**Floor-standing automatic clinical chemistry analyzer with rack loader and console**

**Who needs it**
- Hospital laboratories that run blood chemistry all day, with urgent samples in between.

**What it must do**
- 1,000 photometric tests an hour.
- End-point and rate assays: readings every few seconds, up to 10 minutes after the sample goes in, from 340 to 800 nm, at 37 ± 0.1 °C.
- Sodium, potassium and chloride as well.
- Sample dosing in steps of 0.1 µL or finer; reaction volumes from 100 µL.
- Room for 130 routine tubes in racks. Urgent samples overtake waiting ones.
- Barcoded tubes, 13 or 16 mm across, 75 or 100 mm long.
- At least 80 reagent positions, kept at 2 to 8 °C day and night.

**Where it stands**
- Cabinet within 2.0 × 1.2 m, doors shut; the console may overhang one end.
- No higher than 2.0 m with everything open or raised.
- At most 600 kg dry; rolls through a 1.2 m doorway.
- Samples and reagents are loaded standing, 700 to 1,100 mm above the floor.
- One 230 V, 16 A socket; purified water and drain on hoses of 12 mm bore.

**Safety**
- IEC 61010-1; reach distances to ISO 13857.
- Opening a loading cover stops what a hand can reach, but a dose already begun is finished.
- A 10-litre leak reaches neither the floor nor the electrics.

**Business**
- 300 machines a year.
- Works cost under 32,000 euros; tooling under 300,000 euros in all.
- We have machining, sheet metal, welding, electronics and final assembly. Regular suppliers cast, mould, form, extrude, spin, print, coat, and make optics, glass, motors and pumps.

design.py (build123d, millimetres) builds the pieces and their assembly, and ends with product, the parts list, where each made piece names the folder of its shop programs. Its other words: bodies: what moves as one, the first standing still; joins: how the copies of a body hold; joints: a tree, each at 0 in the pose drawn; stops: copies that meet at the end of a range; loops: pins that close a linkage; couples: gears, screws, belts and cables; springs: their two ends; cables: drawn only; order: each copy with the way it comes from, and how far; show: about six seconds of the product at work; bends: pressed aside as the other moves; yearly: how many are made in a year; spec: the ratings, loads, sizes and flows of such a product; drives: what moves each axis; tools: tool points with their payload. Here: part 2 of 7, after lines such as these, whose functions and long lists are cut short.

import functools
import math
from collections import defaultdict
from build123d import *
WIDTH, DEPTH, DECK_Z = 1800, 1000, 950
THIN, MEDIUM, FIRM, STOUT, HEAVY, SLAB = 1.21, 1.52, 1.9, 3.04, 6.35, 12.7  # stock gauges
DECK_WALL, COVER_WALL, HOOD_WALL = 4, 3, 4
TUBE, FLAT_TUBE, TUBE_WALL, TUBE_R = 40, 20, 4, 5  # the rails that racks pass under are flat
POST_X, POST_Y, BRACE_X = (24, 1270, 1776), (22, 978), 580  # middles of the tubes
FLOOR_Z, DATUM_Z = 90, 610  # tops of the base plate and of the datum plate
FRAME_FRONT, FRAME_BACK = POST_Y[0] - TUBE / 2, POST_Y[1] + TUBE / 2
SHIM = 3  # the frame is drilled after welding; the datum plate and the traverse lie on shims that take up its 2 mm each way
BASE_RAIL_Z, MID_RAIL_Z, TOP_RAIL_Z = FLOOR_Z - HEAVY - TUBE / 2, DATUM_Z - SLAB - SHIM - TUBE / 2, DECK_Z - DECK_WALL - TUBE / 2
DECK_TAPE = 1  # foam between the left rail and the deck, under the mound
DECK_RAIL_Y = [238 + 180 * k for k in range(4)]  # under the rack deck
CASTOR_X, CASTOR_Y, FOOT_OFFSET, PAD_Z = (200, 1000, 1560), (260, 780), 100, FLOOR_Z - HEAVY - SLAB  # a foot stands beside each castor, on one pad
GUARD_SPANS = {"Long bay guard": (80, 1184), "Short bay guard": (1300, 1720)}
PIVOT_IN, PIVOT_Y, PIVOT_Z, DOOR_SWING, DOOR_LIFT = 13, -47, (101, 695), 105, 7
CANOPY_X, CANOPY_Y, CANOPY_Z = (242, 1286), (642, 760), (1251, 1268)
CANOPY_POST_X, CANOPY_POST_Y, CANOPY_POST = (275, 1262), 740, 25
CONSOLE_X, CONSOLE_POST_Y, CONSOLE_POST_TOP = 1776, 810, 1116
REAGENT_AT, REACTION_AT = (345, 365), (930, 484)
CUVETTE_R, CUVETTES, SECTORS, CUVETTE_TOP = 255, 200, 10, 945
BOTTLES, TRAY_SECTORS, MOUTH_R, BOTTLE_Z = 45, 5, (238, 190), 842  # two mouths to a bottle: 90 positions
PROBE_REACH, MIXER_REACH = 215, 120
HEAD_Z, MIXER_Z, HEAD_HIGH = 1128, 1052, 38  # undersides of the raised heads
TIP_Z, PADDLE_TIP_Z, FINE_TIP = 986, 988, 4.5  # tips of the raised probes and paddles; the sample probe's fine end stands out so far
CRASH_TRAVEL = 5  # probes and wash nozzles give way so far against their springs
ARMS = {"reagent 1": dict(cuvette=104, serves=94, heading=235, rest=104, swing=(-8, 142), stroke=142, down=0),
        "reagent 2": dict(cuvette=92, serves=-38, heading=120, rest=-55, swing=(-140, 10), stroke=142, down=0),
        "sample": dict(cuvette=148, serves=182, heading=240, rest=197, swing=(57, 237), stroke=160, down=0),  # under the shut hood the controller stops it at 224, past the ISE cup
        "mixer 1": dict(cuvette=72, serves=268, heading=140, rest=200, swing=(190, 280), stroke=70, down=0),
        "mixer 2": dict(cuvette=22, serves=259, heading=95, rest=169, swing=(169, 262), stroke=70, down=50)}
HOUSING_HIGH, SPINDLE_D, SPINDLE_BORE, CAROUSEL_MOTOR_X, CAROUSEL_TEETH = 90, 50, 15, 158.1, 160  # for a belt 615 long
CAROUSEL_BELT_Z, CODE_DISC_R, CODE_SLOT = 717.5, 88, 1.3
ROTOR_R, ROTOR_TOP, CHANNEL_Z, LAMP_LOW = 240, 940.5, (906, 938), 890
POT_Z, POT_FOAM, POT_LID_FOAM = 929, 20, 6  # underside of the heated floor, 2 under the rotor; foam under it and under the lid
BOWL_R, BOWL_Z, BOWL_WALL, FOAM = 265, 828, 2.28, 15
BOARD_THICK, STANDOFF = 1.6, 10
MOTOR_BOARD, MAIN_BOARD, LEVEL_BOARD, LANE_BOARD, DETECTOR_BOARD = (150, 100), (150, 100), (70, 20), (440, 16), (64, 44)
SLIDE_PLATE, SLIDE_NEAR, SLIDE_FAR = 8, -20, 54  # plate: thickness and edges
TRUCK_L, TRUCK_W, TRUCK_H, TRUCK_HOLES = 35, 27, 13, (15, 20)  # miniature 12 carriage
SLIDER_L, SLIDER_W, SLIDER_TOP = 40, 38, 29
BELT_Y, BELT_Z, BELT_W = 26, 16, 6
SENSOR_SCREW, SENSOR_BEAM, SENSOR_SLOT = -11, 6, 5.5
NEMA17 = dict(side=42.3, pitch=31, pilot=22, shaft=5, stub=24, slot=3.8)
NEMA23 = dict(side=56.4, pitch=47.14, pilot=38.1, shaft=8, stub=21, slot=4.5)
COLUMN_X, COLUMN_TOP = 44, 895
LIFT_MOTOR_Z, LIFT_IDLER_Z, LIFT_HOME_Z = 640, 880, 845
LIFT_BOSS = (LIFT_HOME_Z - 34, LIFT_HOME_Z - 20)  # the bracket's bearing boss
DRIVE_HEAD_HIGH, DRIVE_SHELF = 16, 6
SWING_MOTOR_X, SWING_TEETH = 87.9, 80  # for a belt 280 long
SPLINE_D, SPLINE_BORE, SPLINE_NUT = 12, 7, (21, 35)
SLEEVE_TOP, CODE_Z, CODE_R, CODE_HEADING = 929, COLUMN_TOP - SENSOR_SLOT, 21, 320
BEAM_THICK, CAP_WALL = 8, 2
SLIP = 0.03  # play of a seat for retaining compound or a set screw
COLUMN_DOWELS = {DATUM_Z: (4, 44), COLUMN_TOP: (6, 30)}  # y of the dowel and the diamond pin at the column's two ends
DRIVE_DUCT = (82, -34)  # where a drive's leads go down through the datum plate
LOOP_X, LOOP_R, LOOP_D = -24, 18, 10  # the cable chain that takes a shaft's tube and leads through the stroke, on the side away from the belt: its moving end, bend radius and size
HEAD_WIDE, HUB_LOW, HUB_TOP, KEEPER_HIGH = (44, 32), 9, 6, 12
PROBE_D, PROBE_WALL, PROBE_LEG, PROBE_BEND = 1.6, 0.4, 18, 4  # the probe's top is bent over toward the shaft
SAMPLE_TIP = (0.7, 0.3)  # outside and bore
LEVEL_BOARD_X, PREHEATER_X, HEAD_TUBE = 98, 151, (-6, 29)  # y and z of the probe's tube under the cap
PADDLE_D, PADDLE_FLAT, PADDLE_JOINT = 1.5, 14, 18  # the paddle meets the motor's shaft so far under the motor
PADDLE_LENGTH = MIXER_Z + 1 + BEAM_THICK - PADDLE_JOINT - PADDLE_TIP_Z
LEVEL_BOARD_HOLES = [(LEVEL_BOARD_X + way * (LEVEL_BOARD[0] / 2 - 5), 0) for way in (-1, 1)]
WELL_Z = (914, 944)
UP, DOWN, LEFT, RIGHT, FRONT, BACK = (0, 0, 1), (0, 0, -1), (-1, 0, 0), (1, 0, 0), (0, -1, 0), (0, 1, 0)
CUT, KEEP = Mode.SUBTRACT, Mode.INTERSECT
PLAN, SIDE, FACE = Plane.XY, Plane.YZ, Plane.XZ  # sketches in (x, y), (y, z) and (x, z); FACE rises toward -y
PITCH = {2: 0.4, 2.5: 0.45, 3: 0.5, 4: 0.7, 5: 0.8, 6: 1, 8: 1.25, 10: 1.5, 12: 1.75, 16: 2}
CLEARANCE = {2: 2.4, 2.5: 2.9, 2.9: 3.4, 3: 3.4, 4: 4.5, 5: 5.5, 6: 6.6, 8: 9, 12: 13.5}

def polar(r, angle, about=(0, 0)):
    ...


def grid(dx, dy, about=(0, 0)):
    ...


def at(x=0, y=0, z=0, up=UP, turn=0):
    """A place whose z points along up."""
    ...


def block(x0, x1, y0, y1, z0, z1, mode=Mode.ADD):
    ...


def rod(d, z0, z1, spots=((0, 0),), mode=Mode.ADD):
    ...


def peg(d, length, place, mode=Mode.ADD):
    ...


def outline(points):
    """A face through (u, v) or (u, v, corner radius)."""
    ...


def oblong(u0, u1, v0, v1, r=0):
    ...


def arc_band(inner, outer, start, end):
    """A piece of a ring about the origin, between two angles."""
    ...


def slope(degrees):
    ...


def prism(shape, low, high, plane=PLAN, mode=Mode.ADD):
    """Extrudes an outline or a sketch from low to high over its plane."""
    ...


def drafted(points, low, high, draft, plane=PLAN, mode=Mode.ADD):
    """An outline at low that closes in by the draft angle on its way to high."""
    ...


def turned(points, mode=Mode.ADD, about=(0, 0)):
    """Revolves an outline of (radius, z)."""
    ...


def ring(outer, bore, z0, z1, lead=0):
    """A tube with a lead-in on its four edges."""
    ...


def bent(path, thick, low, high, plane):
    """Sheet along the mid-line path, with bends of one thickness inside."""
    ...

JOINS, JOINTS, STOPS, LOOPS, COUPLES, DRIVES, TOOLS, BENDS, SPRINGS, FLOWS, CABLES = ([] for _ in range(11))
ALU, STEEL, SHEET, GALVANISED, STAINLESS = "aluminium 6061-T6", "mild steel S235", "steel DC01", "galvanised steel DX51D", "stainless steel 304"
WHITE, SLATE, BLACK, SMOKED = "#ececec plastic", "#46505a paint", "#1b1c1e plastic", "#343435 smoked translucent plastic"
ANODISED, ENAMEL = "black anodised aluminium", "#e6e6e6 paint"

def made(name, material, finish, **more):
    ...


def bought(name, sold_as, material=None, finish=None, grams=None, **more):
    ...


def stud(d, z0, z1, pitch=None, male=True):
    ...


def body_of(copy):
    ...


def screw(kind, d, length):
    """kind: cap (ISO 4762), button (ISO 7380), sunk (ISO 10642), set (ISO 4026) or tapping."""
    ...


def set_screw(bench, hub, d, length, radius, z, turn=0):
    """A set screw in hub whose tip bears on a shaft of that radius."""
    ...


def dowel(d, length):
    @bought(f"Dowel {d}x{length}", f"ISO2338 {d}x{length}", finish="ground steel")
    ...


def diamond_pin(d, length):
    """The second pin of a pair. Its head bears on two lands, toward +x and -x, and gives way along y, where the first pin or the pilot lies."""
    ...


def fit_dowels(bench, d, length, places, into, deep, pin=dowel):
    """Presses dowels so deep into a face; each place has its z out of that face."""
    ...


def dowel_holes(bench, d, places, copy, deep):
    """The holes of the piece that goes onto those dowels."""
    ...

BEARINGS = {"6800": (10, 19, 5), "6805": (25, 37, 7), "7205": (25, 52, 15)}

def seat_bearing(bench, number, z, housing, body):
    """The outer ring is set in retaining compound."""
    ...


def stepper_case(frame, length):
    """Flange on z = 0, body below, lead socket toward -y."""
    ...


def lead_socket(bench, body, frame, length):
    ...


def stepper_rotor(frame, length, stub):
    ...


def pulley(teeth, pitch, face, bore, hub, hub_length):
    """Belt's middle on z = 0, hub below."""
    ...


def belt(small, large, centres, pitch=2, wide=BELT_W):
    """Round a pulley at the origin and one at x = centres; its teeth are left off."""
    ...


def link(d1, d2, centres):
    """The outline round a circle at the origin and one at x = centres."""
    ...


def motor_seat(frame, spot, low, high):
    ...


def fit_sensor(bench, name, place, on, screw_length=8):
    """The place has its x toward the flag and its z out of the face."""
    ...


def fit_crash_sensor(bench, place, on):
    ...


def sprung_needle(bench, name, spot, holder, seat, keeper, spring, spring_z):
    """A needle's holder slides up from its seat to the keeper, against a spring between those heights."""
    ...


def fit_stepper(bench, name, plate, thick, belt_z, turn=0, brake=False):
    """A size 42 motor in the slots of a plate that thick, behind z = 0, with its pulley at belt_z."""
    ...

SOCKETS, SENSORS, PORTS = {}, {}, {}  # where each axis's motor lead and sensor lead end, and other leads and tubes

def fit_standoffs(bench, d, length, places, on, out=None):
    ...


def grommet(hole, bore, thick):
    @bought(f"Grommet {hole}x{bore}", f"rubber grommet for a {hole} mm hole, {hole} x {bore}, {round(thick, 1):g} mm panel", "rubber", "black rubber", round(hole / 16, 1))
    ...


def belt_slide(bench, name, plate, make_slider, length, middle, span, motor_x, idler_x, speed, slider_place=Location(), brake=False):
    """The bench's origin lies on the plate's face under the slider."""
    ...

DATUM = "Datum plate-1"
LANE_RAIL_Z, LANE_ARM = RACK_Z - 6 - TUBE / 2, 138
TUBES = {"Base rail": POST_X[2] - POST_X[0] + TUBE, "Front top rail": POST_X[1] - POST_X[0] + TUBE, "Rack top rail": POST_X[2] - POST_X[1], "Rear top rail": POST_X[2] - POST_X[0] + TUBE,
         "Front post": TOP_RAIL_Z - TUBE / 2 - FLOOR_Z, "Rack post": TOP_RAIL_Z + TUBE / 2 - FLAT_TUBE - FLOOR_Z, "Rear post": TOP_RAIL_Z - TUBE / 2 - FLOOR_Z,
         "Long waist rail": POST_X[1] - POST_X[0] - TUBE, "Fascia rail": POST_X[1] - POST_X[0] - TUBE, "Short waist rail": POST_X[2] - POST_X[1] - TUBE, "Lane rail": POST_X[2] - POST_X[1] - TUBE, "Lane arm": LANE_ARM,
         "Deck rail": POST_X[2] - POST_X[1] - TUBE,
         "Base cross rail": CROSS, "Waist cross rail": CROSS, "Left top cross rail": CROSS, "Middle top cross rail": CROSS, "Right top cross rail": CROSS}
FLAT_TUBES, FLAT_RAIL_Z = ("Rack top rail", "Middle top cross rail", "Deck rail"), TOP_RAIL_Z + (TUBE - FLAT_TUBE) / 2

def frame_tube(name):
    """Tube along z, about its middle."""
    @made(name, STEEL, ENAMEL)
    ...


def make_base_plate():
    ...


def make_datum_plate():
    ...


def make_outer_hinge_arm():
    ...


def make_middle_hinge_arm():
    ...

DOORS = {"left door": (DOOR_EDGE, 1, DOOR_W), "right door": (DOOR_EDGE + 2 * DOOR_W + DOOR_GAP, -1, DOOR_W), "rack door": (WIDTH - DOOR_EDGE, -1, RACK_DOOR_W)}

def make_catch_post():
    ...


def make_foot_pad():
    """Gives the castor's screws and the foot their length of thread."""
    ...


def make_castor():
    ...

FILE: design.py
@bought("Levelling foot", "machine foot M12 x 60, base 60, 600 kg", "steel and rubber", "zinc steel", 200, threads=stud(12, 30, FLOOR_Z))
def make_levelling_foot():
    with BuildPart() as piece:
        turned([(0, 0), (30, 0), (30, 6), (12, 16), (6, 16), (6, FLOOR_Z), (0, FLOOR_Z)])
        prism([polar(10.4, 60 * k) for k in range(6)], 16, 30)
    return piece.part


@bought("Foot nut", "ISO4035 M12", finish="zinc steel")
def make_foot_nut():
    with BuildPart() as piece:
        prism([polar(18 / math.sqrt(3), 60 * k) for k in range(6)], 0, 6)
        rod(12, 0, 6, mode=CUT)
    return piece.part


@functools.cache
def bay_guard(name):
    """Stands on the waist rail, and keeps fingers from the belts while a door is open."""
    @made(name, GALVANISED, "zinc steel")
    def make_bay_guard():
        low, back = MID_RAIL_Z + TUBE / 2 + MEDIUM / 2, FRAME_FRONT + TUBE - 3
        with BuildPart() as piece:
            bent([(FRAME_FRONT + TUBE_R, low), (back, low), (back, LANE_RAIL_Z - TUBE / 2 - 2)], MEDIUM, *GUARD_SPANS[name], SIDE)
        return piece.part
    return make_bay_guard


def bay_guards(main):
    for (name, (left, right)), waist in zip(GUARD_SPANS.items(), FRAME["front waist"]):
        spots = [at(x, POST_Y[0] - 4, MID_RAIL_Z + TUBE / 2 + MEDIUM) for x in (left + 30, (left + right) / 2, right - 30)]
        main.screws(screw("button", 4, 6), spots, main.put(bay_guard(name), way=[(0, 0, 1), (0, -120, 0)]), waist, out=(0, -100, 0))


@bought("Shim", f"laminated shim 24 x 76, slotted, self-adhesive, 5 thick in leaves of 0.05, peeled to about {SHIM}", STAINLESS, "stainless steel", 28)
def make_shim():
    """Origin on its top; each is peeled until what it carries lies level and at its height."""
    with BuildPart() as piece:
        prism(oblong(-12, 12, -38, 38, 2), -SHIM, 0)
        prism(oblong(-3, 3, -32, 32, 2.9), -SHIM, 0, mode=CUT)
    return piece.part


FRAME = {}  # the members that other pieces are screwed to


def welded_frame(main):
    bench = main.aside("weldment")
    left, middle, right = POST_X
    centre_x, centre_y = (left + right) / 2, sum(POST_Y) / 2
    tube = lambda name, place, way, *others: bench.put(frame_tube(name), place, way=way, travel=60, weld=list(others))
    base = FRAME["base rails"] = [tube("Base rail", at(centre_x, POST_Y[0], BASE_RAIL_Z, RIGHT), UP)]
    cross = [tube("Base cross rail", at(x, centre_y, BASE_RAIL_Z, BACK), UP, base[0]) for x in (*POST_X, BRACE_X)]
    base.append(tube("Base rail", at(centre_x, POST_Y[1], BASE_RAIL_Z, RIGHT), BACK, *cross))
    plate = FRAME["plate"] = bench.put(make_base_plate, weld=base + cross)
    stand = lambda name, x, y: tube(name, at(x, y, FLOOR_Z + TUBES[name] / 2), UP, plate)
    front = FRAME["front posts"] = [stand(name, x, POST_Y[0]) for name, x in zip(("Front post", "Front post", "Rack post"), POST_X)]
    rear = FRAME["rear posts"] = [stand("Rear post", x, POST_Y[1]) for x in POST_X]
    long = [tube("Long waist rail", at((left + middle) / 2, y, MID_RAIL_Z, RIGHT), UP, *posts[:2]) for y, posts in zip(POST_Y, (front, rear))]
    short = [tube("Short waist rail", at((middle + right) / 2, y, MID_RAIL_Z, RIGHT), UP, *posts[1:]) for y, posts in zip(POST_Y, (front, rear))]
    FRAME["front waist"], FRAME["rear waist"] = zip(long, short)
    FRAME["fascia"] = tube("Fascia rail", at((left + middle) / 2, POST_Y[0], LANE_RAIL_Z, RIGHT), UP, *front[:2])
    FRAME["waist"] = [tube("Waist cross rail", at(x, centre_y, MID_RAIL_Z, BACK), UP, *ends) for x, ends in zip((*POST_X, BRACE_X), (*zip(front, rear), long))]
    arms = [tube("Lane arm", at(x, FRAME_FRONT + TUBE + LANE_ARM / 2, LANE_RAIL_Z, BACK), BACK, post) for x, post in zip(POST_X[1:], front[1:])]
    FRAME["lanes"] = [tube("Lane rail", at((middle + right) / 2, y, LANE_RAIL_Z, RIGHT), UP, *ends) for y, ends in ((POST_Y[0], front[1:]), (POST_Y[0] + LANE_ARM, arms))]
    top = FRAME["top"] = [tube("Front top rail", at((left + middle) / 2, POST_Y[0], TOP_RAIL_Z, RIGHT), UP, *front[:2]), tube("Rear top rail", at(centre_x, POST_Y[1], TOP_RAIL_Z, RIGHT), UP, *rear)]
    over_racks = FRAME["rack top"] = tube("Rack top rail", at((middle + right + TUBE) / 2, POST_Y[0], FLAT_RAIL_Z, RIGHT), UP, top[0], front[2])
    FRAME["top cross"] = [tube(f"{name} top cross rail", at(x, centre_y, z, BACK), UP, first, top[1])
                          for name, x, z, first in zip(("Left", "Middle", "Right"), POST_X, (TOP_RAIL_Z - DECK_TAPE, FLAT_RAIL_Z, TOP_RAIL_Z), (top[0], top[0], over_racks))]
    FRAME["deck rails"] = [tube("Deck rail", at((middle + right) / 2, y, FLAT_RAIL_Z, RIGHT), UP, *FRAME["top cross"][1:]) for y in DECK_RAIL_Y]
    for (name, (edge, way, wide)), post, waist in zip(DOORS.items(), front, (long[0], long[0], short[0])):
        places = [at(edge + way * PIVOT_IN, PIVOT_Y, z) * (Location() if way > 0 else Pos(0, 0, -HEAVY) * Rot(0, 180, 0)) for z in PIVOT_Z]
        FRAME[name] = bench.many(make_middle_hinge_arm if post == front[1] else make_outer_hinge_arm, places, way=(way, 0, 0), weld=post)
        FRAME[name + " catch"] = bench.put(make_catch_post, at(edge + way * (wide - 70), FRAME_FRONT, MID_RAIL_Z, FRONT), way=FRONT, weld=waist)
    FRAME["canopy post"] = bench.put(make_short_canopy_post, at(CANOPY_POST_X[1], CANOPY_POST_Y), weld=FRAME["top cross"][1])
    FRAME["console post"] = bench.put(make_console_post, at(CONSOLE_X), weld=FRAME["top cross"][2])
    places = [at(x, y, turn=180 * (x > middle)) for x in CASTOR_X for y in CASTOR_Y]
    pads = bench.many(make_foot_pad, places, way=DOWN, weld=plate)
    main.fit(bench)
    for here, pad in zip(map(main.shifted, places), pads):
        here.screws(screw("cap", 8, 16), [at(*spot, PAD_Z - 4, DOWN) for spot in grid(68, 68)], here.put(make_castor, way=DOWN), pad)
        here.hole(pad, at(FOOT_OFFSET, 0, PAD_Z, DOWN), 12, SLAB, PITCH[12])
        here.hole(plate, at(FOOT_OFFSET, 0, FLOOR_Z), CLEARANCE[12], HEAVY)
    main.many(make_foot_nut, [place * at(FOOT_OFFSET, 0, PAD_Z - 6) for place in places], way=DOWN)
    main.many(make_levelling_foot, [place * at(FOOT_OFFSET) for place in places], way=DOWN)
    seats = [(x, y, FRAME["waist"][k]) for x, k in ((left, 0), (middle, 1), (BRACE_X, 3)) for y in (120, 880)]
    for x, y, waist in seats:
        main.put(make_shim, at(x, y, DATUM_Z - SLAB), glue=waist)
    main.put(make_datum_plate, way=LEFT, travel=1320)
    for x, y, waist in seats:
        main.screws(screw("cap", 4, 20), [at(x, y + dy, DATUM_Z) for dy in (-20, 20)], DATUM, waist)


POSTS = {"Ring post": (16, CHANNEL_Z[0], STAINLESS), "Photometer post": (20, CHANNEL_Z[0], ALU), "Lamp post": (16, LAMP_LOW, ALU),
         "Bowl post": (20, BOWL_Z, "acetal (POM)"), "Pot post": (20, POT_Z, "acetal (POM)"), "Deck post": (16, DECK_Z - DECK_WALL, ALU), "Wash post": (16, 790, ALU), "Long canopy post": (CANOPY_POST, CANOPY_Z[0], ALU)}  # diameter, top and material


@functools.cache
def post(name):
    """Round bar, tapped at both ends, that stands on the datum plate."""
    d, top, material = POSTS[name]

    @made(name, material, {ALU: "aluminium", STAINLESS: "stainless steel"}.get(material, BLACK))
    def make_post():
        with BuildPart() as piece:
            rod(d, DATUM_Z, top)
        return piece.part
    return make_post


def stand_posts(main, name, spots):
    names = main.many(post(name), [at(*spot) for spot in spots], travel=20)
    main.screws(screw("cap", 6, 25), [at(*spot, DATUM_Z - SLAB, DOWN) for spot in spots], DATUM, names, travel=90)
    return names


# ---------------------------------------------------------------- probe arms and mixers: one lift-and-swing drive for all five

def slide_plate(x0, x1, motor_x):
    """The plate of a belt slide."""
    prism(oblong(x0, x1, SLIDE_NEAR, SLIDE_FAR), -SLIDE_PLATE, 0)
    motor_seat(NEMA17, (motor_x, BELT_Y), -SLIDE_PLATE, 0)


@made("Drive column", ALU, ANODISED)
def make_drive_column():
    with BuildPart() as piece:
        slide_plate(DATUM_Z - LIFT_HOME_Z, COLUMN_TOP - LIFT_HOME_Z, LIFT_MOTOR_Z - LIFT_HOME_Z)
    return piece.part


@made("Lift bracket", ALU, ANODISED)
def make_lift_bracket():
    low, high = LIFT_BOSS
    back = COLUMN_X - TRUCK_H
    with BuildPart() as piece:
        prism([(LOOP_X - 8, -13, 4), (-8, -SLIDER_W / 2, 12), (back, -SLIDER_W / 2), (back, SLIDER_W / 2), (-8, SLIDER_W / 2, 12), (LOOP_X - 8, 13, 4)], low, high)
        block(COLUMN_X - SLIDER_TOP, back, -SLIDER_W / 2, SLIDER_W / 2, high, LIFT_HOME_Z + SLIDER_L / 2)
        rod(BEARINGS["6800"][1] + SLIP, high - 10, high, mode=CUT)
        rod(16, low, high, mode=CUT)
    return piece.part


@made("Drive head", ALU, ANODISED)
def make_drive_head():
    with BuildPart() as piece:
        prism([(-24, -35, 24), (SWING_MOTOR_X + 23, -24, 5), (SWING_MOTOR_X + 23, 24, 5), (COLUMN_X + 12, 48, 5), (COLUMN_X - 6, 48, 5), (-24, 22, 20)], 0, DRIVE_SHELF)
        rod(47, DRIVE_SHELF, DRIVE_HEAD_HIGH)
        rod(BEARINGS["6805"][1] + SLIP, 2, DRIVE_HEAD_HIGH, mode=CUT)
        rod(33, 0, 2, mode=CUT)
        motor_seat(NEMA17, (SWING_MOTOR_X, 0), 0, DRIVE_SHELF)
    return piece.part


FLAG_CUT = Rot(0, 0, CODE_HEADING) * outline([(16, 0, 3.3), (16, -16, 12), (-16, -16, 12), (-16, 0, 3.3), (-32, 0, 3.3), (-32, -32, 20), (32, -32, 20), (32, 0, 3.3)])


@made("Swing sleeve", ALU, "aluminium")
def make_swing_sleeve():
    """Carries the spline nut in two bearings. Half of its flange is cut away: the edge is home, over the well, and dark or light tells which way that lies."""
    seat, journal, floor, low, high = (SPLINE_NUT[0] + SLIP) / 2, (BEARINGS["6805"][0] - SLIP) / 2, SLEEVE_TOP - SPLINE_NUT[1], CODE_Z - 1, CODE_Z + 1
    with BuildPart() as piece:
        turned([(7.5, low), (CODE_R + 3, low), (CODE_R + 3, high), (14.25, high), (14.25, COLUMN_TOP + 2), (journal, COLUMN_TOP + 2), (journal, SLEEVE_TOP - 0.5), (12, SLEEVE_TOP),
                (seat + 0.5, SLEEVE_TOP), (seat, SLEEVE_TOP - 0.5), (seat, floor), (7.5, floor)])
        prism(FLAG_CUT, low, high, mode=CUT)
    return piece.part


@bought("Swing pulley", "timing pulley GT2, 80 teeth, 6 mm belt, bore 25", "aluminium 6061", "aluminium", 52)
def make_swing_pulley():
    with BuildPart() as piece:
        add(pulley(SWING_TEETH, 2, 7, 25, 38, 8))
        ring(28.5, 25, 4.5, 5.5)
    return piece.part


def spline_name(top):
    return f"hollow ball spline 12, {top - LIFT_BOSS[0] + 6} long, with nut 21 x 35"


@functools.cache
def spline_nut(kind, top):
    @bought(f"{kind} spline nut", spline_name(top), "stainless steel 440C", "ground steel", 55)
    def make_spline_nut():
        with BuildPart() as piece:
            ring(SPLINE_NUT[0], SPLINE_D + 0.08, SLEEVE_TOP - SPLINE_NUT[1], SLEEVE_TOP, 0.4)
            rod(2.3, SLEEVE_TOP - SPLINE_NUT[1] + 1, SLEEVE_TOP - 1, [(0, -SPLINE_D / 2), (0, SPLINE_D / 2)])  # the two rows of balls
        return piece.part
    return make_spline_nut


@functools.cache
def spline_shaft(kind, top):
    low, high = LIFT_BOSS

    @bought(f"{kind} spline shaft", spline_name(top), "stainless steel 440C", "ground steel", round(0.57 * (top - low)), threads=stud(10, high - 10, low - 6, 0.75))
    def make_spline_shaft():
        with BuildPart() as piece:
            turned([(SPLINE_BORE / 2, low - 6), (5, low - 6), (5, high), (SPLINE_D / 2, high), (SPLINE_D / 2, top - 0.5), (SPLINE_D / 2 - 0.5, top), (SPLINE_BORE / 2, top)])
            rod(2.4, high, top, [(0, -SPLINE_D / 2 - 0.001), (0, SPLINE_D / 2 + 0.001)], CUT)
        return piece.part
    return make_spline_shaft


@bought("Shaft nut", "slotted lock nut M10 x 0.75 with nose", "steel", "black steel", 5, threads=stud(10, 0, -10, 0.75, False))
def make_shaft_nut():
    with BuildPart() as piece:
        turned([(5, -10), (9, -10), (9, -5), (6.3, -5), (6.3, 0), (5, 0)])
        block(-1.5, 1.5, 7.5, 10, -10, -5, CUT)
        block(-1.5, 1.5, -10, -7.5, -10, -5, CUT)
    return piece.part


@bought("Cone screw", "set screw with cone point ISO 4027, M4 x 6", "stainless steel", "stainless steel", 0.4, threads=stud(4, 0, -4.3))
def make_cone_screw():
    with BuildPart() as piece:
        turned([(0, -6), (0.3, -6), (2, -4.3), (2, 0), (0, 0)])
        prism([polar(1.15, 60 * k) for k in range(6)], -1.8, 0, mode=CUT)
    return piece.part


def cuvette_angle(number):
    return number * 360 / CUVETTES


for arm_name, arm in ARMS.items():
    arm["probe"] = not arm_name.startswith("mixer")
    arm["reach"] = PROBE_REACH if arm["probe"] else MIXER_REACH
    arm["cuvette at"] = polar(CUVETTE_R, cuvette_angle(arm["cuvette"]), REACTION_AT)
    arm["at"] = polar(-arm["reach"], arm["serves"], arm["cuvette at"])
    arm["well"] = polar(arm["reach"], arm["rest"], arm["at"])
    arm["duct"] = tuple((at(*arm["at"], turn=arm["heading"]) * Pos(*DRIVE_DUCT)).position)[:2]


@bought("Lift chain end", f"end bracket with strain relief for a cable chain {LOOP_D} x {LOOP_D}, bend radius {LOOP_R}", "PA", BLACK, 2)
def make_lift_chain_end():
    with BuildPart() as piece:
        prism(oblong(-7, 7, -13, 13, 2), 0, 3)
        block(-7, 7, -6, 6, 3, 12)
        rod(LOOP_D + 0.4, 3, 12, mode=CUT)
        rod(8, 0, 3, mode=CUT)
    return piece.part


def fit_lift_chain_end(bench, x, z, on):
    bench.hole(on, at(x, 0, z), 8, 14)
    bench.screws(screw("cap", 3, 8), [at(x, y, z + 3) for y in (-9.5, 9.5)], bench.put(make_lift_chain_end, at(x, 0, z), body_of(on), UP, 12), on)

def arm_drive(main, name, arm):
    """Builds a drive on the bench and screws it to the datum plate."""
    bench = main.aside(name + " drive", at(*arm["at"], turn=arm["heading"]))
    lift, swing, shaft_body, down = name + " lift", name + " swing", name + " shaft", arm["down"]
    kind, top = ("Probe", HEAD_Z + HUB_TOP) if arm["probe"] else ("Mixer", MIXER_Z + HUB_TOP)
    span, lowered = (down - arm["stroke"], down), bench.shifted(Pos(0, 0, -down))
    upright = Location(Plane((COLUMN_X, 0, LIFT_HOME_Z), x_dir=UP, z_dir=LEFT))
    column = bench.put(make_drive_column, upright)
    bracket = belt_slide(lowered.shifted(upright), lift, column, make_lift_bracket, 210, down - 75, span, LIFT_MOTOR_Z - LIFT_HOME_Z + down, LIFT_IDLER_Z - LIFT_HOME_Z + down,
                         500 if arm["probe"] else 250, upright.inverse(), brake=True)
    bench.joint(swing, "hinge", "frame", (0, 0, COLUMN_TOP), UP, [a - arm["rest"] for a in arm["swing"]], **({"after": {lift: down}} if down else {}))
    bench.joint(shaft_body, "slide", swing, (0, 0, SLEEVE_TOP), UP, span)
    LOOPS.append({"between": [lift, shaft_body], "at": lowered.point(0, 0, LIFT_BOSS[1]), "axis": UP})
    for z in (10, 5):
        seat_bearing(lowered, "6800", LIFT_BOSS[1] - z, bracket, shaft_body)
    fit_lift_chain_end(lowered, LOOP_X, LIFT_BOSS[1], bracket)
    feet, tops = ([at(COLUMN_X + SLIDE_PLATE / 2, y, z, up) for y in COLUMN_DOWELS[z]] for z, up in ((DATUM_Z, DOWN), (COLUMN_TOP, UP)))
    for places in (feet, tops):  # the dowel places each end, and the diamond pin clocks it
        for place, pin in zip(places, (dowel, diamond_pin)):
            fit_dowels(bench, 3, 10, [place], column, 5, pin)
    dowel_holes(bench, 3, feet, DATUM, SLAB)

    upper = bench.aside(name + " drive head")
    head = upper.put(make_drive_head, at(z=COLUMN_TOP))
    inner = [seat_bearing(upper, "6805", COLUMN_TOP + z, head, swing) for z in (2, 9)]
    sleeve = upper.put(make_swing_sleeve, body=swing, way=DOWN, travel=50, glue=inner)
    dowel_holes(upper, 3, tops, head, DRIVE_SHELF)
    belt_z = COLUMN_TOP + DRIVE_HEAD_HIGH + 5.5
    large = upper.put(make_swing_pulley, at(z=belt_z, up=DOWN), swing)
    set_screw(upper, large, 4, 6, (BEARINGS["6805"][0] - SLIP) / 2, belt_z + 8.5, 180)
    case, rotor, small = fit_stepper(upper.shifted(at(SWING_MOTOR_X, 0, COLUMN_TOP)), swing, head, DRIVE_SHELF, belt_z - COLUMN_TOP)
    band = upper.put(belt(20, SWING_TEETH, SWING_MOTOR_X), at(SWING_MOTOR_X, 0, belt_z, turn=180), way="wound")
    fit_sensor(upper, swing, Rot(0, 0, CODE_HEADING - 180) * at(-CODE_R - SENSOR_BEAM, 0, COLUMN_TOP, DOWN), head)
    bench.fit(upper, UP, 60)
    bench.screws(screw("cap", 4, 16), [at(COLUMN_X + SLIDE_PLATE / 2, y, COLUMN_TOP + DRIVE_SHELF) for y in (-8, 42)], head, column)
    bench.unit([(spline_nut(kind, top), swing), (spline_shaft(kind, top), shaft_body, at(z=-down))], Rot(0, 0, arm["rest"] - arm["heading"]), UP, 140)
    bench.hole(sleeve, at(0, CODE_R, belt_z + 8.5, BACK), CLEARANCE[4], CODE_R - 9)
    set_screw(bench, large, 4, 8, SPLINE_NUT[0] / 2, belt_z + 8.5, 90)  # through the sleeve: it pins pulley, sleeve and nut together
    lowered.put(make_shaft_nut, at(z=LIFT_BOSS[1] - 10), shaft_body, DOWN, 16)
    COUPLES.append({"follows": swing + " motor", "drive": swing, "between": [small, large], "belt": band})
    DRIVES.append({"joint": swing, "by": [case, rotor], "rated": 0.66, "peak": 1.6, "speed": 300 if arm["probe"] else 240})  # 4 : 1
    main.fit(bench)
    arm["drive"] = bench
    main.shifted(bench.origin).screws(screw("cap", 4, 20), [at(COLUMN_X + SLIDE_PLATE / 2, y, DATUM_Z - SLAB, DOWN) for y in (-10, BELT_Y)], DATUM, column, travel=90)
    fit_lift_chain_end(main.shifted(bench.origin), LOOP_X - 2 * LOOP_R, DATUM_Z, DATUM)


def head_outline(reach, by=0):
    return link(HEAD_WIDE[0] - 2 * by, HEAD_WIDE[1] - 2 * by, reach)


def cap_bosses(reach):
    return [(22, 0), (reach - 42, 0)]


def head_beam(reach):
    """Origin on the shaft, level with the cap's rim; the hub hangs below."""
    prism(head_outline(reach, CAP_WALL + 0.8), 1, 1 + BEAM_THICK)
    rod(24, -HUB_LOW, 1)
    rod(SPLINE_D, -HUB_LOW, HUB_TOP, mode=CUT)
    rod(8, HUB_TOP, 1 + BEAM_THICK, mode=CUT)


@made("Probe beam", ALU, ANODISED)
def make_probe_beam():
    with BuildPart() as piece:
        head_beam(PROBE_REACH)
        rod(7, 1 + BEAM_THICK, 4 + BEAM_THICK, LEVEL_BOARD_HOLES)
    return piece.part


@made("Mixer beam", ALU, ANODISED)
def make_mixer_beam():
    with BuildPart() as piece:
        head_beam(MIXER_REACH)
    return piece.part


def cap_body(reach, by):
    """The outside of a head's cap, or with by its room."""
    with BuildPart() as body:
        extrude(head_outline(reach, by), amount=HEAD_HIGH - by, taper=1.5)
        fillet(body.edges().group_by(Axis.Z)[-1], 7 - by)
    return body.part


def head_cap(reach):
    add(cap_body(reach, 0))
    add(cap_body(reach, CAP_WALL), mode=CUT)
    for spot in cap_bosses(reach):
        turned([(1.15, 1 + BEAM_THICK), (2.9, 1 + BEAM_THICK), (3.3, HEAD_HIGH - 1), (0, HEAD_HIGH - 1), (0, 22), (1.03, 22)], about=spot)


@made("Probe cap", "ABS", WHITE)
def make_probe_cap():
    with BuildPart() as piece:
        head_cap(PROBE_REACH)
    return piece.part


@made("Mixer cap", "ABS", WHITE)
def make_mixer_cap():
    with BuildPart() as piece:
        head_cap(MIXER_REACH)
    return piece.part


@made("Probe holder", "PVC", WHITE)
def make_probe_holder():
    """Slides up in the beam against a spring when the probe strikes something; its stem then cuts the crash sensor's beam."""
    shoulder, top = KEEPER_HIGH - CRASH_TRAVEL, KEEPER_HIGH + 2
    with BuildPart() as piece:
        turned([(0, -BEAM_THICK - 1), (2.5, -BEAM_THICK - 1), (2.97, -BEAM_THICK - 0.5), (2.97, 0), (5, 0), (5, 2), (2.65, 2), (2.65, shoulder), (2, shoulder), (2, top), (0, top)])
    return piece.part


def bent_tube(d, wall, points):
    """Thin tube along a path of (x, z) or (x, z, bend radius) that starts upward."""
    path = Wire(outline([*points, (-500, points[-1][1] + 500), (-500, points[0][1] - 500)]).edges().filter_by(lambda edge: edge.bounding_box().min.X > -400))
    with BuildSketch(Plane((points[0][0], 0, points[0][1]))) as section:
        Circle(d / 2)
        Circle(d / 2 - wall, mode=CUT)
    sweep(section.sketch, FACE * path)


PROBE_LEG_Z = 28.5  # over the cap's rim
PROBE_LENGTH = HEAD_Z + PROBE_LEG_Z - TIP_Z


@made("Probe", "stainless steel 316", "polished steel")
def make_probe():
    with BuildPart() as piece:
        bent_tube(PROBE_D, PROBE_WALL, [(0, 0), (0, PROBE_LENGTH, PROBE_BEND), (-PROBE_LEG, PROBE_LENGTH)])
    return piece.part


@made("Sample tip", "stainless steel 316", "polished steel")
def make_sample_tip():
    """Narrows the sample probe to a bore of 0.3, so that a microlitre leaves it as a jet."""
    with BuildPart() as piece:
        ring(*SAMPLE_TIP, -FINE_TIP, 5)
    return piece.part


@bought("Probe union", "PEEK union 4 x 10 with ferrules, for tubes 1.6 and 2, 30 bar", "PEEK", "#d9cfb4 plastic", 0.2)
def make_probe_union():
    with BuildPart() as piece:
        ring(4, PROBE_D, -5, 5)
    return piece.part


@made("Probe spring", STAINLESS, "stainless steel")
def make_probe_spring():
    with BuildPart() as piece:
        ring(6.5, 5.5, 0, KEEPER_HIGH - 2)
    return piece.part


@made("Spring keeper", STAINLESS, "stainless steel")
def make_spring_keeper():
    with BuildPart() as piece:
        bent([(-30, THIN / 2), (-17, THIN / 2), (-17, KEEPER_HIGH + THIN / 2), (6, KEEPER_HIGH + THIN / 2)], THIN, -6, 6, FACE)
        rod(4.3, KEEPER_HIGH, KEEPER_HIGH + THIN, mode=CUT)
    return piece.part


def bare_board(size):
    with BuildPart() as piece:
        prism(oblong(-size[0] / 2, size[0] / 2, -size[1] / 2, size[1] / 2), 0, BOARD_THICK)
    return piece.part


@made("Level board", "FR4", "#1f6b3a plastic")
def make_level_board():
    return bare_board(LEVEL_BOARD)


@bought("Preheater", "self-adhesive coil heater 24 V 30 W in a lagged case, 0.35 mL of stainless tube of bore 0.8, controller at 37 C and thermal fuse", "aluminium and PBT", BLACK, 16)
def make_preheater():
    """The syringe draws air after a dose, until all of it lies in the coil; 200 microlitres from 8 C take 24 J, and come within 0.3 K in the second that the arm swings."""
    y, z = HEAD_TUBE
    with BuildPart() as piece:
        block(-13, 13, y - 6, y + 8, 1 + BEAM_THICK, z + 4)
        peg(2.4, 26, at(-13, y, z, RIGHT), CUT)  # the coil is drawn as a straight bore
    return piece.part


PADDLE_MOTOR = "coreless DC motor 16 x 24, 24 V 0.1 A, 4 mN m, 3000 rpm"


@bought("Paddle motor case", PADDLE_MOTOR, "steel", "nickel", 22)
def make_paddle_motor_case():
    with BuildPart() as piece:
        rod(16, 0, 24)
        rod(PADDLE_D + 0.1, 0, 20, mode=CUT)
    return piece.part


@bought("Paddle motor rotor", PADDLE_MOTOR, "stainless steel 303", "ground steel", 0.4)
def make_paddle_motor_rotor():
    with BuildPart() as piece:
        rod(PADDLE_D, -PADDLE_JOINT, 19.95)
    return piece.part


@made("Paddle collet", "stainless steel 303", "stainless steel")
def make_paddle_collet():
    """Its two screws press shaft and paddle against one side of one bore, which sets them in line."""
    with BuildPart() as piece:
        ring(6, PADDLE_D + 0.05, -7, 7)
    return piece.part


@made("Paddle", "stainless steel 316", "dark grey paint")
def make_paddle():
    """Wire with its end hammered flat; origin at the top."""
    d, tip = PADDLE_D, -PADDLE_LENGTH
    neck = tip + PADDLE_FLAT
    with BuildPart() as piece:
        rod(d, neck + 1.2 * d, 0)
        block(-0.2 * d, 0.2 * d, -0.98 * d, 0.98 * d, tip, neck)
        prism([(-0.2 * d, neck), (0.2 * d, neck), (d / 2, neck + 1.2 * d), (-d / 2, neck + 1.2 * d)], -0.45 * d, 0.45 * d, FACE)
    return piece.part


def arm_head(main, name, arm):
    """Builds a probe or mixer head and slips it onto its shaft."""
    body, reach, top = name + " shaft", arm["reach"], 1 + BEAM_THICK
    place = at(*arm["at"], (HEAD_Z if arm["probe"] else MIXER_Z) - arm["down"], turn=arm["rest"])
    bench = arm["head"] = main.aside(name + " head", place)
    beam = bench.put(make_probe_beam if arm["probe"] else make_mixer_beam, body=body)
    if arm["probe"]:
        bench.hole(beam, at(reach, 0, top), 6, BEAM_THICK, ream=True)
        needle = name + " probe"
        holder = bench.put(make_probe_holder, at(reach, 0, top), needle)
        bench.hole(holder, at(reach, 0, top + KEEPER_HIGH + 2), PROBE_D + 0.2, 12, point=True)
        bench.hole(holder, at(reach, 0, 0, DOWN), PROBE_D + 0.05, 12)
        spring = bench.put(make_probe_spring, at(reach, 0, top + 2), body)
        keeper = bench.put(make_spring_keeper, at(reach, 0, top), body)
        bench.screws(screw("cap", 3, 8), [at(reach - 25, 0, top + THIN)], keeper, beam)
        fit_crash_sensor(bench, at(reach, 0, top + KEEPER_HIGH + THIN), keeper)
        sprung_needle(bench, needle, (reach, 0), holder, beam, keeper, spring, (top + 2, top + KEEPER_HIGH))
        probe = bench.put(make_probe, at(reach, 0, TIP_Z - HEAD_Z), needle, UP, PROBE_LENGTH + 5, glue=holder)
        bench.put(make_probe_union, at(reach - PROBE_LEG, 0, PROBE_LEG_Z, RIGHT), needle, LEFT, 7, crimp=probe)
        if name == "sample":
            bench.put(make_sample_tip, at(reach, 0, TIP_Z - HEAD_Z), needle, DOWN, 8, solder=probe)
        board = bench.put(make_level_board, at(LEVEL_BOARD_X, 0, top + 3), body)
        bench.screws(screw("cap", 3, 8), [at(*spot, top + 3 + BOARD_THICK) for spot in LEVEL_BOARD_HOLES], board, beam)
        if name != "sample":
            bench.put(make_preheater, at(PREHEATER_X), body, glue=beam)
    else:
        paddle_body = bench.joint(name + " paddle", "hinge", body, (reach, 0, top), UP)
        bench.hole(beam, at(reach, 0, top), 6, BEAM_THICK, ream=True)
        case, rotor = bench.unit([(make_paddle_motor_case, body), (make_paddle_motor_rotor, paddle_body)], at(reach, 0, top))
        bench.screws(screw("cap", 2, 10), [at(reach, y, 1, DOWN) for y in (-5.5, 5.5)], beam, case)
        coupling = bench.shifted(at(reach, 0, top - PADDLE_JOINT))
        collet = coupling.put(make_paddle_collet, body=paddle_body, way=DOWN)
        set_screw(coupling, collet, 2, 2, PADDLE_D / 2, 3.5)
        coupling.put(make_paddle, body=paddle_body, way=DOWN)
        set_screw(coupling, collet, 2, 2, PADDLE_D / 2, -3.5)
        DRIVES.append({"joint": paddle_body, "by": [case, rotor], "rated": 0.004, "peak": 0.012, "speed": 18000})
    bench.put(grommet(8, 6.5, top - HUB_TOP), at(z=top), body, press=beam)
    bench.put(make_probe_cap if arm["probe"] else make_mixer_cap, body=body)
    for spot in cap_bosses(reach):
        bench.hole(beam, at(*spot, 1, DOWN), CLEARANCE[2.9], BEAM_THICK)
    bench.many(screw("tapping", 2.9, 16), [at(*spot, 1, DOWN) for spot in cap_bosses(reach)], body, DOWN, 20)
    main.fit(bench, UP, 30)
    here, groove = main.shifted(place), at(0, SPLINE_D / 2 + 5, -HUB_LOW / 2, BACK)
    here.hole(beam, groove * Pos(0, 0, 1), 4, 7, PITCH[4])
    here.put(make_cone_screw, groove, body, BACK, 12)  # its point enters a groove of the spline, and clocks the head
    TOOLS.append({"on": beam, "at": bench.point(reach, 0, TIP_Z - HEAD_Z if arm["probe"] else PADDLE_TIP_Z - MIXER_Z), "payload_kg": 0.001})


@made("Well pipe", "PVC", "grey plastic")
def make_well_pipe():
    with BuildPart() as piece:
        ring(16, 12, DATUM_Z - SLAB - 15, WELL_Z[0] + 12)
    return piece.part


@made("Wash well", "PVC", WHITE)
def make_wash_well():
    low, high = WELL_Z
    with BuildPart() as piece:
        turned([(8.05, low), (10, low), (10, high), (8, high), (6, low + 16), (6, low + 12), (8.05, low + 12)])
    return piece.part


def wash_wells(main):
    for arm in ARMS.values():
        main.hole(DATUM, at(*arm["well"], DATUM_Z), 16.1, SLAB)
    places = [at(*arm["well"]) for arm in ARMS.values()]
    pipes = main.many(make_well_pipe, places, travel=400, glue=DATUM)
    for arm, place, pipe in zip(ARMS.values(), places, pipes):
        main.hole(main.put(make_wash_well, place, glue=pipe), place * at(0, 10, WELL_Z[1] - 8, BACK), 3, 5)  # the rinse jet


# ---------------------------------------------------------------- carousels: one spindle drive for both

HOUSING_Z = DATUM_Z + HOUSING_HIGH
BEARING_Z = (DATUM_Z + 14, HOUSING_Z - BEARINGS["7205"][2])
SPINDLE_END, TRAY_PLATE_Z = BEARING_Z[0] - 1.5, BOTTLE_Z - 2


@made("Spindle housing", ALU, ANODISED)
def make_spindle_housing():
    seat = (BEARINGS["7205"][1] + SLIP) / 2
    with BuildPart() as piece:
        turned([(23, DATUM_Z), (50, DATUM_Z), (50, DATUM_Z + 12), (33, DATUM_Z + 12), (33, HOUSING_Z - 1), (32, HOUSING_Z), (seat + 0.8, HOUSING_Z), (seat, HOUSING_Z - 0.8), (seat, BEARING_Z[0]), (23, BEARING_Z[0])])
    return piece.part


@made("Bearing spacer", ALU, "aluminium")
def make_bearing_spacer():
    with BuildPart() as piece:
        ring(51.9, 45, BEARING_Z[0] + BEARINGS["7205"][2], BEARING_Z[1], 0.4)
    return piece.part


@made("Preload washer", STAINLESS, "stainless steel")
def make_preload_washer():
    with BuildPart() as piece:
        ring(32, SPINDLE_BORE - 1, SPINDLE_END - STOUT, SPINDLE_END)
    return piece.part


@bought("Preload spring", "wave spring 25.5 x 31.5, 3 high when free, 150 N at 1.5", "spring steel", "black steel", 2)
def make_preload_spring():
    with BuildPart() as piece:  # its waves are left off
        ring(31.5, 25.5, SPINDLE_END, BEARING_Z[0])
    return piece.part


def spindle(top):
    """From hollow bar: tubes can pass down its middle."""
    low, r, bore, journal = SPINDLE_END, SPINDLE_D / 2, SPINDLE_BORE / 2, (BEARINGS["7205"][0] - SLIP) / 2
    with BuildPart() as piece:
        turned([(bore, low), (12, low), (journal, low + 0.5), (journal, HOUSING_Z), (16, HOUSING_Z), (16, HOUSING_Z + 3), (r - 1, HOUSING_Z + 3), (r, HOUSING_Z + 4),
                (r, top - 1.5), (r - 0.6, top), (9.9, top), (9.9, top + 7), (9, top + 8), (bore, top + 8)])
    return piece.part


@made("Reaction spindle", "stainless steel 303", "stainless steel")
def make_reaction_spindle():
    return spindle(ROTOR_TOP - HEAVY)


@made("Reagent spindle", "stainless steel 303", "stainless steel")
def make_reagent_spindle():
    return spindle(TRAY_PLATE_Z - STOUT)


@bought("Carousel pulley", "HTD 3M pulley, 160 teeth, 9 mm belt, bore 50", "aluminium 6061", "aluminium", 560)
def make_carousel_pulley():
    return pulley(CAROUSEL_TEETH, 3, 10, SPINDLE_D, 74, 10)


@bought("Carousel motor pulley", "HTD 3M motor pulley, 20 teeth, 9 mm belt, bore 8", "aluminium 6061", "aluminium", 13)
def make_carousel_motor_pulley():
    return pulley(20, 3, 10, 8, 20, 7)


STEPPER_23 = "hybrid stepper motor with tapped flange and lead socket, size 57 x 76, 2 A, 1.9 N m"


@bought("Stepper 23 case", STEPPER_23, "laminated steel", "black paint", 1030)
def make_stepper_23_case():
    return stepper_case(NEMA23, 76)


@bought("Stepper 23 rotor", STEPPER_23, "stainless steel 303", "ground steel", 36)
def make_stepper_23_rotor():
    return stepper_rotor(NEMA23, 76, NEMA23["stub"])


@made("Motor bracket", STEEL, "zinc steel")
def make_motor_bracket():
    with BuildPart() as piece:
        bent([(-34, HOUSING_Z + STOUT / 2), (46, HOUSING_Z + STOUT / 2), (46, DATUM_Z + STOUT / 2), (80, DATUM_Z + STOUT / 2)], STOUT, 96, 194, SIDE)
        motor_seat(NEMA23, (CAROUSEL_MOTOR_X, 0), HOUSING_Z, HOUSING_Z + STOUT)
    return piece.part


def code_disc(slots):
    """One slot for each cuvette or bottle. Home is a slot three times as wide: the sensor stays lit for 2.6 degrees instead of 0.8."""
    with BuildPart() as piece:
        with BuildSketch():
            Circle(CODE_DISC_R + 4.5)
            Circle(SPINDLE_D / 2 + 0.15, mode=CUT)
            with PolarLocations(CODE_DISC_R + 1, slots):
                Rectangle(10, CODE_SLOT, mode=CUT)
            Polygon(*(polar(CODE_DISC_R + dr, angle) for dr, angle in ((-4, 0), (6, 0), (6, cuvette_angle(1)), (-4, cuvette_angle(1)))), align=None, mode=CUT)
            with Locations(Rot(0, 0, cuvette_angle(1)) * Pos(CODE_DISC_R + 1, 0)):
                Rectangle(10, CODE_SLOT, mode=CUT)
        extrude(amount=THIN)
    return piece.part


@made("Reaction code disc", STAINLESS, "stainless steel")
def make_reaction_code_disc():
    return code_disc(CUVETTES)


@made("Reagent code disc", STAINLESS, "stainless steel")
def make_reagent_code_disc():
    return code_disc(BOTTLES)


DRIVE_BENCH = {}


def carousel_drive(main, name, where, heading, make_spindle, make_disc, speed):
    place = at(*where, turn=heading)
    bench, here = main.aside(name + " spindle", place), main.shifted(place)
    bench.joint(name, "hinge", "frame", (0, 0, HOUSING_Z), UP)
    housing = bench.put(make_spindle_housing)
    races = [seat_bearing(bench, "7205", BEARING_Z[0], housing, name)]
    bench.put(make_bearing_spacer, travel=70)
    races.append(seat_bearing(bench, "7205", BEARING_Z[1], housing, name))
    shaft = bench.put(make_spindle, Rot(0, 0, -heading), name, UP, 90, glue=races)
    bench.put(make_preload_spring, body=name, way=DOWN)  # sets the preload while the compound cures
    washer = bench.put(make_preload_washer, body=name, way=DOWN)
    bench.screws(screw("cap", 3, 12), [at(*polar(10, 120 * k), SPINDLE_END - STOUT, DOWN) for k in range(3)], washer, shaft)
    main.fit(bench)
    DRIVE_BENCH[name] = here
    here.screws(screw("cap", 6, 20), [at(*polar(42, 45 + 90 * k), DATUM_Z + 12) for k in range(4)], housing, DATUM)

    drive = main.aside(name + " motor unit", place)
    bracket = drive.put(make_motor_bracket)
    motor, rotor_body = drive.shifted(at(CAROUSEL_MOTOR_X, 0, HOUSING_Z)), drive.joint(name + " motor", "hinge", "frame", (CAROUSEL_MOTOR_X, 0, HOUSING_Z), UP)
    case, rotor = motor.unit([(make_stepper_23_case, "frame"), (make_stepper_23_rotor, rotor_body)], way=DOWN)
    motor.screws(screw("cap", 4, 10), [at(x, y, STOUT) for x, y in grid(NEMA23["pitch"], NEMA23["pitch"])], [], case)
    small = motor.put(make_carousel_motor_pulley, at(z=CAROUSEL_BELT_Z - HOUSING_Z), rotor_body)
    set_screw(motor, small, 4, 6, NEMA23["shaft"] / 2 - 0.5, CAROUSEL_BELT_Z - HOUSING_Z - 9.5)
    SOCKETS[name] = lead_socket(motor, "frame", NEMA23, 76)
    main.fit(drive)
    here.screws(screw("cap", 6, 12), [at(x, 67, DATUM_Z + STOUT) for x in (112, 178)], bracket, DATUM)
    large = here.put(make_carousel_pulley, at(z=CAROUSEL_BELT_Z, up=DOWN), name, UP, 260)
    for turn in (180, 270):
        set_screw(here, large, 6, 12, SPINDLE_D / 2, CAROUSEL_BELT_Z + 11, turn)
    band = here.put(belt(20, CAROUSEL_TEETH, CAROUSEL_MOTOR_X, 3, 9), at(CAROUSEL_MOTOR_X, 0, CAROUSEL_BELT_Z, turn=180), way="wound")
    disc_copy = here.put(make_disc, at(z=CAROUSEL_BELT_Z + 16), name, UP, 240)
    here.screws(screw("cap", 4, 8), [at(*polar(31, 120 * k), CAROUSEL_BELT_Z + 16 + THIN) for k in range(3)], disc_copy, large)
    origin = CODE_DISC_R + SENSOR_BEAM
    (pillar,) = fit_standoffs(here, 3, 25, [at(origin - SENSOR_SCREW, 0, HOUSING_Z + STOUT)], bracket)
    fit_sensor(here, name, at(origin, 0, HOUSING_Z + STOUT + 25, turn=180), pillar)
    COUPLES.append({"follows": rotor_body, "drive": name, "between": [small, large], "belt": band})
    DRIVES.append({"joint": name, "by": [case, rotor], "rated": 6, "peak": 12, "speed": speed})  # 8 : 1
    return shaft


# ---------------------------------------------------------------- reaction unit: rotor, cuvettes, heating ring

SECTOR_ANGLES = [cuvette_angle(k) for k in range(CUVETTES // SECTORS)]
SECTOR_MIDDLE, SECTOR_HALF, SECTOR_SCREW_R, SECTOR_PIN = SECTOR_ANGLES[-1] / 2, 180 / SECTORS, 226, 12
RING_GAP = 9
BEAM_Z, OPTICS_TOP, OPTICS_FLOOR, LAMP_X = 919, 928, 909, 176  # 85 microlitres cover the beam


@made("Reaction rotor", ALU, ANODISED)
def make_reaction_rotor():
    with BuildPart() as piece:
        rod(2 * ROTOR_R, ROTOR_TOP - HEAVY, ROTOR_TOP)
        rod(20, ROTOR_TOP - HEAVY, ROTOR_TOP, mode=CUT)
        rod(94, ROTOR_TOP - HEAVY, ROTOR_TOP, [polar(LAMP_WAY[0], 72 * k) for k in range(5)], CUT)
    return piece.part


def cuvette_grid(long, wide, z0, z1, mode=Mode.ADD, angles=SECTOR_ANGLES):
    with Locations(*[Rot(0, 0, angle) * Pos(CUVETTE_R, 0, (z0 + z1) / 2) for angle in angles]):
        Box(long, wide, z1 - z0, mode=mode)


@made("Cuvette sector", "PC", BLACK)
def make_cuvette_sector():
    """Holds twenty cuvettes; two pins place it on the rotor. One pocket in the middle places the glass, which is bonded there alone, with silicone.
    The others leave 0.35 a side, for 0.15 of shrinkage scatter and 0.08 of growth to 37 C."""
    middle = len(SECTOR_ANGLES) // 2
    with BuildPart() as piece:
        prism(arc_band(214, CUVETTE_R + 9, SECTOR_MIDDLE - SECTOR_HALF + 0.02, SECTOR_MIDDLE + SECTOR_HALF - 0.02), ROTOR_TOP, ROTOR_TOP + 3)
        cuvette_grid(7.3, 5.75, ROTOR_TOP, ROTOR_TOP + 3, CUT, [SECTOR_ANGLES[middle]])
        cuvette_grid(7.3, 6.3, ROTOR_TOP, ROTOR_TOP + 3, CUT, SECTOR_ANGLES[:middle] + SECTOR_ANGLES[middle + 1:])
        cuvette_grid(7.3, 3, ROTOR_TOP, ROTOR_TOP + 3, CUT, [SECTOR_MIDDLE + way * SECTOR_HALF for way in (-1, 1)])  # the two end pockets are open
        rod(CLEARANCE[4], ROTOR_TOP, ROTOR_TOP + 3, [polar(SECTOR_SCREW_R, SECTOR_MIDDLE)], CUT)
        rod(3.8, ROTOR_TOP - 3, ROTOR_TOP, [polar(SECTOR_SCREW_R, SECTOR_MIDDLE + way * SECTOR_PIN) for way in (-1, 1)])
        drafted(oblong(-1.1, 1.1, -11, 11, 1), ROTOR_TOP + 3, ROTOR_TOP + 11, 1, Plane((*polar(240, SECTOR_MIDDLE), 0), x_dir=(*polar(1, SECTOR_MIDDLE), 0), z_dir=UP))
    return piece.part


@bought("Cuvette segment", "segment of 20 fused glass cuvettes, 5 x 4 x 29, light path 5", "glass", "clear", 34)
def make_cuvette_segment():
    with BuildPart() as piece:
        prism(arc_band(CUVETTE_R - 5, CUVETTE_R + 5, -0.86, SECTOR_ANGLES[-1] + 0.86), ROTOR_TOP + 3, CUVETTE_TOP)
        cuvette_grid(7, 5.6, CUVETTE_TOP - 30, ROTOR_TOP + 3)
        cuvette_grid(5, 4.2, CUVETTE_TOP - 29, CUVETTE_TOP, CUT)
    return piece.part


@bought("Thumb screw", "knurled captive screw M4 x 8, head 12", "stainless steel", "stainless steel", 7, threads=stud(4, 0, -8))
def make_thumb_screw():
    with BuildPart() as piece:
        turned([(0, -8), (2, -8), (2, 0), (4, 0), (4, 5), (6, 5), (6, 11), (0, 11)])
    return piece.part


CHANNEL = [(-12, 0), (12, 0), (12, 32), (4.5, 32), (4.5, 6), (-4.5, 6), (-4.5, 32), (-12, 32)]


@made("Heating ring", "aluminium 6063-T6", ANODISED)
def make_heating_ring():
    with BuildPart() as piece:
        revolve(Rot(0, 0, RING_GAP / 2) * Pos(CUVETTE_R, 0, CHANNEL_Z[0]) * (FACE * outline(CHANNEL)), Axis.Z, 360 - RING_GAP)
    return piece.part


@bought("Ring heater", "self-adhesive silicone heater strip 24 V 120 W with thermistor and thermal cut-out", "silicone", "#b5482a rubber", 90)
def make_ring_heater():
    with BuildPart() as piece:
        prism(arc_band(CUVETTE_R + 12, CUVETTE_R + 13.5, RING_GAP, 360 - RING_GAP), CHANNEL_Z[0] + 2, CHANNEL_Z[1] - 2)
    return piece.part


@bought("Ring lagging", "self-adhesive foam tape 40 x 9", "foam", "black rubber", 38)
def make_ring_lagging():
    with BuildPart() as piece:
        ring(2 * CUVETTE_R + 45, 2 * CUVETTE_R + 27, CHANNEL_Z[0], DECK_Z - DECK_WALL)
        block(CUVETTE_R, CUVETTE_R + 30, -15, 15, CHANNEL_Z[0], OPTICS_TOP + MEDIUM + 4, CUT)
    return piece.part


# The ring, a heated floor and the lid's foam shut the rotor in a pot. The floor is held so that a thermopile reads 37 C on the rotor, whatever the room does;
# the cuvettes' necks then hang from metal as warm as their walls.
POT_R, POT_POSTS, LAMP_WAY, THERMOPILE_AT = CUVETTE_R - 13, [polar(200, angle) for angle in (50, 150, 270)], (130, 0), polar(200, 110)


def pot_layer(low, high):
    """What lies under the floor keeps clear of the spindle, the lamp house, the posts and the thermopile."""
    with BuildPart() as piece:
        ring(2 * POT_R, SPINDLE_D + 6, low, high)
        prism(oblong(LAMP_X - 8, POT_R + 8, -LAMP_HOUSE[1] - 2, LAMP_HOUSE[1] + 2, 3), low, high, mode=CUT)
        rod(90, low, high, [LAMP_WAY], CUT)
        rod(21, low, high, [*POT_POSTS, THERMOPILE_AT], CUT)
    return piece.part


@made("Pot floor", "aluminium 5052-H32", ANODISED)
def make_pot_floor():
    with BuildPart() as piece:
        ring(2 * POT_R, SPINDLE_D + 4, POT_Z, POT_Z + STOUT)
        rod(90, POT_Z, POT_Z + STOUT, [LAMP_WAY], CUT)
        rod(7, POT_Z, POT_Z + STOUT, [THERMOPILE_AT], CUT)
    return piece.part


@bought("Floor heater", "self-adhesive silicone heater mat 24 V 60 W, cut to shape, with thermal cut-out", "silicone", "#b5482a rubber", 300)
def make_floor_heater():
    return pot_layer(POT_Z - 1.5, POT_Z)


@made("Pot foam", "foam", "black rubber")
def make_pot_foam():
    return pot_layer(POT_Z - 1.5 - POT_FOAM, POT_Z - 1.5)


@made("Lamp bung", "foam", "black rubber")
def make_lamp_bung():
    """Pulls out by its slit for changing the lamp."""
    with BuildPart() as piece:
        rod(91, POT_Z + STOUT - 4, POT_Z + STOUT)
        prism(oblong(-2, 2, -10, 10, 1.9), POT_Z + STOUT - 4, POT_Z + STOUT, mode=CUT)
    return piece.part


@bought("Thermopile", "self-adhesive medical thermopile thermometer 5 V with lead, 0.1 K", "steel", "nickel", 5)
def make_thermopile():
    with BuildPart() as piece:
        rod(18, -10, 0)
        rod(6.5, 0, 2)
    return piece.part


# Spectrograph. The slit lies on the Rowland circle of a grating of radius 100 with 900 lines a millimetre, which the beam meets at 31 degrees.
# The first order runs from 12 degrees on one side of the grating's normal (340 nm) to 12 on the other (800 nm); the white zero order leaves at 31, into a trap.
GRATING_X, GRATING_R, GRATING_LINES, INCIDENCE, FOCUS = 402, 100, 900, 31, 98
WAVELENGTHS = (340, 380, 412, 450, 505, 546, 570, 605, 660, 700, 740, 800)
SPECTRUM = at(GRATING_X, turn=90 - INCIDENCE)  # origin on the grating, y along its normal, x toward the blue end
MIRROR_Y, OPTICS_BORE, NOSE_X = FOCUS - 5.6, 10, 235  # the mirror stands 5.6 over the diodes
SLIT_X, ROOM_X, ROOM_Y = GRATING_X - polar(GRATING_R, INCIDENCE)[0], (322, 416), -17
DIODE_ROW, DETECTOR_PLUG = 19, (24, -12)  # the plug stands between the blue end's ray and the zero order
STOP_X, LENS_X, LENS_D, LENS_THICK = 246.5, SLIT_X - 20, (14, 12), 3  # the bore narrows twice: the stop and the second lens lie on its two shoulders

SLIT_MOUNT, GRATING_BACK, GRATING_PINS, GRATING_SCREW_X = (5, 18, 911), -5.5, [(-9, -7), (-13.5, -2)], 9  # the slit's pocket: its size and floor
DIODE_X = [-FOCUS * math.tan(math.asin(nm * GRATING_LINES * 1e-6 - polar(1, INCIDENCE)[1])) for nm in WAVELENGTHS]
DETECTOR_AT = SPECTRUM * Pos(0, MIRROR_Y - DIODE_ROW)


def plan_of(place, x, y):
    return tuple((place * Pos(x, y)).position)[:2]


DETECTOR_LEAD, DETECTOR_HOLES = plan_of(DETECTOR_AT, *DETECTOR_PLUG), [plan_of(DETECTOR_AT, x, 2) for x in (-26, 26)]
SPECTROGRAPH = [(300, -15, 8), (312, -25, 8), (424, -25, 8), (424, 40, 8), (380, 90, 8), (331, 90, 8), (286, 15, 8)]
MIRROR_WALL = [plan_of(SPECTRUM, x, MIRROR_Y + 7) for x in (36, -36)]
GRATING_ROOM = [(ROOM_X[0], ROOM_Y, 7), (ROOM_X[1], ROOM_Y, 7), (ROOM_X[1], 37, 7), (376, MIRROR_WALL[0][1], 7), *((*end, 7) for end in MIRROR_WALL), (ROOM_X[0], 6)]
TRAP_AT = GRATING_X - MIRROR_WALL[0][1] / slope(2 * INCIDENCE), MIRROR_WALL[0][1]
OPTICS_SCREWS = [(418, -19), (372, 86), (280, 10), (312, -12)]
LAMP_HOUSE, LAMP_FEET, JACKET_AT = (232, 22, LAMP_LOW), [(196, y) for y in (-16, 16)], (218, 900)  # its end, half width and underside; x and z of the water's gallery


def slit_plan(play):
    thick, wide, _ = SLIT_MOUNT
    return Rot(0, 0, 90) * Pos((thick - wide) / 2, 0) * link(thick - play, thick - play, wide - thick)


@made("Photometer body", ALU, ANODISED)
def make_photometer_body():
    """A nose for the first lens, a gap for the cuvettes, and the grating's room outside the ring; x is the radius. Light comes in only by the bore, which lenses, stop and slit fill."""
    with BuildPart() as piece:
        prism([(NOSE_X, -15, 2), *SPECTROGRAPH, (NOSE_X, 15, 2)], CHANNEL_Z[0], OPTICS_TOP)
        block(CUVETTE_R - 7, CUVETTE_R + 7, -20, 20, CHANNEL_Z[0] + 6, OPTICS_TOP, CUT)
        prism(GRATING_ROOM, OPTICS_FLOOR, OPTICS_TOP, mode=CUT)
        rod(8, OPTICS_FLOOR, OPTICS_FLOOR + 2, DETECTOR_HOLES)
        prism(Pos(SLIT_X, 0) * slit_plan(0), SLIT_MOUNT[2], OPTICS_TOP, mode=CUT)
    return piece.part


@made("Lamp house", ALU, ANODISED)
def make_lamp_house():
    """Stands apart from the photometer; 1.8 mL/s of water, which falls freely back into the tank, take the lamp's 20 W away at about 10 K."""
    end, half, low = LAMP_HOUSE
    with BuildPart() as piece:
        prism(oblong(LAMP_X, end, -half, half, 2), low, OPTICS_TOP)
    return piece.part


@made("Photometer lid", "aluminium 5052-H32", ANODISED)
def make_photometer_lid():
    with BuildPart() as piece:
        prism([(CUVETTE_R + 8, -15), *SPECTROGRAPH, (CUVETTE_R + 8, 15)], OPTICS_TOP, OPTICS_TOP + MEDIUM)
        rod(8, OPTICS_TOP, OPTICS_TOP + MEDIUM, [DETECTOR_LEAD], CUT)
    return piece.part


@made("Detector board", "FR4", "#1f6b3a plastic")
def make_detector_board():
    return bare_board(DETECTOR_BOARD)
